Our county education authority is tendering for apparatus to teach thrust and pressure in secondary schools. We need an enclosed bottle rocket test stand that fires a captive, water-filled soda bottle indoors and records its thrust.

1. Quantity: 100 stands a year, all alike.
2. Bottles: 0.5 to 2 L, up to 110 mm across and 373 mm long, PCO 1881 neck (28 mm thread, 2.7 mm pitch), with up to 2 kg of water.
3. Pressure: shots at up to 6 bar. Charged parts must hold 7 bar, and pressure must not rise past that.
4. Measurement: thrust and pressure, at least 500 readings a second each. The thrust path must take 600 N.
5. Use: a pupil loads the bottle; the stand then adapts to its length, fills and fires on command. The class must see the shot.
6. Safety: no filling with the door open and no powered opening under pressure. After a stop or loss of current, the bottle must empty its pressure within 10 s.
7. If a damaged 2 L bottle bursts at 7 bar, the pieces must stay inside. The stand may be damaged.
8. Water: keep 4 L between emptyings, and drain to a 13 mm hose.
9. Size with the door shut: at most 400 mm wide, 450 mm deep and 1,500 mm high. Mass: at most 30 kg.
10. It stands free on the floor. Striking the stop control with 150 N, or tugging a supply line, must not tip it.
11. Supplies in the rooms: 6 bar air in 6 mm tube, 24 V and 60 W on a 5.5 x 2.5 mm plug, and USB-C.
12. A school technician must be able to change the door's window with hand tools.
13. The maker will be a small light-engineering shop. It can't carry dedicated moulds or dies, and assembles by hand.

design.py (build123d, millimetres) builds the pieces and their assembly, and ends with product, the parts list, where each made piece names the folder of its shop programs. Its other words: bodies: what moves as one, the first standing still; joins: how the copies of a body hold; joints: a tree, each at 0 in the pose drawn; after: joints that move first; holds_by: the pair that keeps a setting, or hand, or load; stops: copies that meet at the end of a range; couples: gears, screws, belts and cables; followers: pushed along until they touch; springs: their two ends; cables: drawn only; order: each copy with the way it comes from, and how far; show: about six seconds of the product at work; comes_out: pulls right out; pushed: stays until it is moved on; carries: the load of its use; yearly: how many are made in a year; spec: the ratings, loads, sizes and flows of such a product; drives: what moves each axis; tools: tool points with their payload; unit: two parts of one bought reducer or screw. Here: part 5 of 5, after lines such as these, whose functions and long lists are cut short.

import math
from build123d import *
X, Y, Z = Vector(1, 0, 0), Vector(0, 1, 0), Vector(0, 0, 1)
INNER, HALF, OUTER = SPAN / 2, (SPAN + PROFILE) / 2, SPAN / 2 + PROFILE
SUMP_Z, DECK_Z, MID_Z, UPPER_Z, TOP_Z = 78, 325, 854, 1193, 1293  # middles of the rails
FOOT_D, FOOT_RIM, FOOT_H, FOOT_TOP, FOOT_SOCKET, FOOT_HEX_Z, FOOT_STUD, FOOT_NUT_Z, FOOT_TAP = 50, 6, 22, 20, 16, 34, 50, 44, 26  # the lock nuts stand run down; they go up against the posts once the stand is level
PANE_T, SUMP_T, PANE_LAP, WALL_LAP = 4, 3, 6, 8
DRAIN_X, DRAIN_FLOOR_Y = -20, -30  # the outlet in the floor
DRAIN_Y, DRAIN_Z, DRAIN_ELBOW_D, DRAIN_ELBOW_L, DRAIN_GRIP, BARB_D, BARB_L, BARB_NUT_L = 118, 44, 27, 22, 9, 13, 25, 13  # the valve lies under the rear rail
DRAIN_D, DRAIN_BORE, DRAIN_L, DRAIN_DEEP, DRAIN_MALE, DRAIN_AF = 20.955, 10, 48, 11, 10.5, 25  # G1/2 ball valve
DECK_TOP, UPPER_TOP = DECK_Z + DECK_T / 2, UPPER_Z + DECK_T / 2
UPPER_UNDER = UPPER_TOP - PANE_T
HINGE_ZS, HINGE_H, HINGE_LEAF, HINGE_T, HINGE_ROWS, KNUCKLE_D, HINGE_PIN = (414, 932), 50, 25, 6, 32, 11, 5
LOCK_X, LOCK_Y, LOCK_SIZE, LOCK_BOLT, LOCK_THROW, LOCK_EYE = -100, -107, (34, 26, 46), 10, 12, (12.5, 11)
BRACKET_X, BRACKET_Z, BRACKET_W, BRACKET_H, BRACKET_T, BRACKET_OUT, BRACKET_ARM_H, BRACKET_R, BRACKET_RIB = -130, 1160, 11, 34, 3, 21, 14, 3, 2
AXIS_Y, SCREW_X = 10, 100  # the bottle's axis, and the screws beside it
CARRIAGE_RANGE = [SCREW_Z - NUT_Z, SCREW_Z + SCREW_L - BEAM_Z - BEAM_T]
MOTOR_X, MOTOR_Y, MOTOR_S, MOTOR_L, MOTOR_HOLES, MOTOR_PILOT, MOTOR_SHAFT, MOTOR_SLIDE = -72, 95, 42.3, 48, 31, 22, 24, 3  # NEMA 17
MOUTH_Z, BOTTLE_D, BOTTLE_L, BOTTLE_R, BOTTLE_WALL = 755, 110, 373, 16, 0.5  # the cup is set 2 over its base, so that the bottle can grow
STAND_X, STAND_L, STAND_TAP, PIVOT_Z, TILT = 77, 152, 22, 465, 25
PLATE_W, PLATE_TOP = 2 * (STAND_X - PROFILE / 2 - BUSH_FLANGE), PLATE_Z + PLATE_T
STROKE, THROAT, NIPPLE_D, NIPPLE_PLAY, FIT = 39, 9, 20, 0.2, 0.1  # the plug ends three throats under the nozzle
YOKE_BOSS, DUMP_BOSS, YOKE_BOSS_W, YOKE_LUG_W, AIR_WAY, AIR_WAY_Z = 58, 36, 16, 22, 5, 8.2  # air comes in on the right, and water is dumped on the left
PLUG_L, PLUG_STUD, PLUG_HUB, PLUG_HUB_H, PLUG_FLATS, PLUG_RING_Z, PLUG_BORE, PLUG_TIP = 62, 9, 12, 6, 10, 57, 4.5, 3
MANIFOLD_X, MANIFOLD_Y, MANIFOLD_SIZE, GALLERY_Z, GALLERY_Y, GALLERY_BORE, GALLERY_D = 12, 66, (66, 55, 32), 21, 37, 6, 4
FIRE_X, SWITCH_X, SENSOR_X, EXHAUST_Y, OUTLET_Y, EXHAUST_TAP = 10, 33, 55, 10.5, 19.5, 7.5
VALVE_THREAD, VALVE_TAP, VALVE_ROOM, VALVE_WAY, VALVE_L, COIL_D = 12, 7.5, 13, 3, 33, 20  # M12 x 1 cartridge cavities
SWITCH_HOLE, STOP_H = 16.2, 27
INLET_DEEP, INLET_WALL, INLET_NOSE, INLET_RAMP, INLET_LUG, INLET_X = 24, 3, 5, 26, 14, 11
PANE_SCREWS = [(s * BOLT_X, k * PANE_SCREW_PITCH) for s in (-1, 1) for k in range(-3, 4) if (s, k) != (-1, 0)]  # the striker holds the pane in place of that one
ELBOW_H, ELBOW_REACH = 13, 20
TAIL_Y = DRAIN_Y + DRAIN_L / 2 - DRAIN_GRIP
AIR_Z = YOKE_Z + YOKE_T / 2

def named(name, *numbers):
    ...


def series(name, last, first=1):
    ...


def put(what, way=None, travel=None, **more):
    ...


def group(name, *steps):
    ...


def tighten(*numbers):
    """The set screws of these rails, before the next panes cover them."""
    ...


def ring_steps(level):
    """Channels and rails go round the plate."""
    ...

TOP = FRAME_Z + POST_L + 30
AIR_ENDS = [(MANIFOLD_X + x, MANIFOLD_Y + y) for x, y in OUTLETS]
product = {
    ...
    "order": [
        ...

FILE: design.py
        group("panel", put("Switch panel-1"), put("Key switch-1", X, 35), put("Switch nut-1", -X, 35)),
        group("upper ring", put("Upper deck-1"), put(series("Grommet", 3), Z, 10), put("Cable gland-1", -Z, 12), put(series("Bearing housing", 2), Z, 12), put(series("Housing screw", 6), Z, 12),
              *[put([f"Bearing outer ring-{k}", f"Bearing inner ring-{k}"], Z, 12) for k in (3, 4)], put(["Motor-1", "Motor shaft-1"], -Z, 30), put(series("Motor screw", 4), Z, 12),
              put("Motor pulley-1", Z, 20), put("Motor pulley screw-1", Y, 10), put("Home switch-1", Z, 10), put("Home switch nut-1", Z, 25), *ring_steps(2),
              put("Idler post-1", Z, 10), put(["Idler inner ring-1", "Idler outer ring-1"], Z, 12), put("Idler screw-1", Z, 25),
              put("@manifold", Z, 30), put(series("Manifold screw", 2), Z, 40), put(series("Board spacer", 6), Z, 10), put("Control board-1", Z, 10), put(series("Board screw", 6), Z, 15),
              put("Hood-1", Z, 30), put(series("Hood screw", 4), Z, 30)),
        put("Cable bracket-1", -Y, 10), put(series("Bracket screw", 2), path=[[0, -40, 0], [0, 0, TOP - BRACKET_Z + BRACKET_H]]), put("@upper ring", Z, TOP - UPPER_UNDER + MOTOR_L), *tighten(9, 10, 11, 12),
        put(series("Screw pulley", 2), Z, 35), put(series("Pulley screw", 2), Y, 10), put("Cross belt-1", in_place="wound"), put("Belt guard-1", Z, 50), put(series("Guard screw", 4), Z, 40),
        put("Hand knob-1", Z, 20), put("Knob screw-1", Y, 12),
        group("top ring", put("Roof-1"), put(["Stop button-1", "Jog button-1"], Z, 35), put(named("Switch nut", 2, 3), -Z, 30), *ring_steps(3)),
        put("@top ring", Z, 60), *tighten(13, 14, 15, 16), put("@panel", path=[[0, 0, 18], [100, 0, 0]]), put(series("Panel screw", 2), path=[[0, 0, 8], [-8, 0, 0], [0, 0, 50], [100, 0, 0]]),
        put(series("Hinge slot nut", 4), Z, TOP - HINGE_ZS[0] + HINGE_H), put([*series("Round cap", 3), "Square cap-1"], Z, 12),

        group("inlet", put("Inlet box-1"), put(["Supply socket-1", "Socket contacts-1"], Y, 25), put(["Air inlet-1", "USB socket-1"], Y, 25),
              *[put(nut, path=[[0, -20, 0], [-30, 0, 0]]) for nut in ("Air inlet nut-1", "Socket nut-1", "USB socket nut-1")]),
        put("Inlet slot nut-1", -Z, 20), put("@inlet", X, 20), put(series("Inlet box screw", 2), X, 30), put("Post slot cover-1", X, 10), put("Rail slot cover-1", Z, 5),
        *[step for k in range(1, 5) for step in (group(f"foot {k}", put([f"Foot stud-{k}", f"Foot base-{k}"]), put(f"Foot nut-{k}", Z, 45)), put(f"@foot {k}", -Z, 30))],
        group("door", put("Door frame-1"), put("Door pane-1", Y, 10), put(series("Door pane washer", len(PANE_SCREWS)), Y, 10), put(series("Door pane screw", len(PANE_SCREWS)), Y, 15),
              *[put([f"Post leaf-{k}", f"Door leaf-{k}"], -Y, 10) for k in (1, 2)], put(series("Door leaf screw", 4), -Y, 25),
              put("Handle-1", -Y, 10), put("Striker-1", Y, 15), put(series("Handle screw", 2), -Y, 70), put("Door magnet-1", Y, 15)),
        put("@door", -Y, 70, aside={"Lock bolt-1": [0, 0, LOCK_THROW]}), put(series("Post leaf screw", 4), -Y, 15),
    ],
    "show": [
        {"move": {"release": -STROKE}, "seconds": 0.3}, {"move": {"release": 0}, "seconds": 0.4}, {"move": {"bolt": LOCK_THROW}, "seconds": 0.2}, {"move": {"door": 110}, "seconds": 0.7},
        {"move": {"carriage": CARRIAGE_RANGE[1]}, "seconds": 0.3}, {"move": {"tilt": TILT}, "seconds": 0.7}, {"move": {"carriage": -150}, "seconds": 1}, {"move": {"carriage": CARRIAGE_RANGE[1]}, "seconds": 1},
        {"move": {"tilt": 0}, "seconds": 0.7}, {"move": {"door": 0}, "seconds": 0.7}, {"move": {"bolt": 0}, "seconds": 0.2}, {"move": {"carriage": 0}, "seconds": 0.3},
    ],
    "carries": [{"on": ["Cup-1"], "newtons": 150, "way": [0, 0, 1]}],
    "spec": {
        "size": [HALF + FOOT_D / 2 + OUTER + INLET_DEEP, None, TOP_Z + PANE_T / 2 + STOP_H],
        "grams": 25300,
        "volts": 24, "watts": 60,
        "loads": [{"on": "Cup-1", "newtons": 600, "way": [0, 0, 1]}, {"in": "Nozzle-1", "bar": 7}, {"in": "Manifold-1", "bar": 7}],  # the cell's full range, and what charged parts must hold
        "flows": [
            {"of": "air", "bar": 6, "in": [YOKE_BOSS + 10, AXIS_Y, AIR_Z], "out": [0, AXIS_Y, MOUTH_Z + 10], "bore": PLUG_BORE - 0.5},
            {"of": "air", "bar": 6, "in": [*AIR_ENDS[0], UPPER_TOP + 3], "out": [MANIFOLD_X + FIRE_X, MANIFOLD_Y + EXHAUST_Y, UPPER_TOP + MANIFOLD_SIZE[2] + 2], "bore": VALVE_WAY - 1},  # the cylinder's exhaust
            {"of": "water", "bar": 6, "in": [0, AXIS_Y, MOUTH_Z + 10], "out": [-DUMP_BOSS - ELBOW_H, AXIS_Y + 10, AIR_Z], "bore": PLUG_BORE - 0.5},  # the dump
            {"of": "water", "bar": 6, "in": [0, AXIS_Y, MOUTH_Z + 10], "out": [0, AXIS_Y, PLATE_TOP], "open": {"release": -STROKE}, "shut": {"release": 0}, "bore": THROAT - 1},
            {"of": "water", "bar": 0, "in": [DRAIN_X, DRAIN_FLOOR_Y, SUMP_Z], "out": [DRAIN_X, TAIL_Y + BARB_NUT_L + BARB_L - 2, DRAIN_Z], "open": {"drain": 90}, "shut": {"drain": 0}, "bore": DRAIN_BORE - 1},
        ],
    },
}
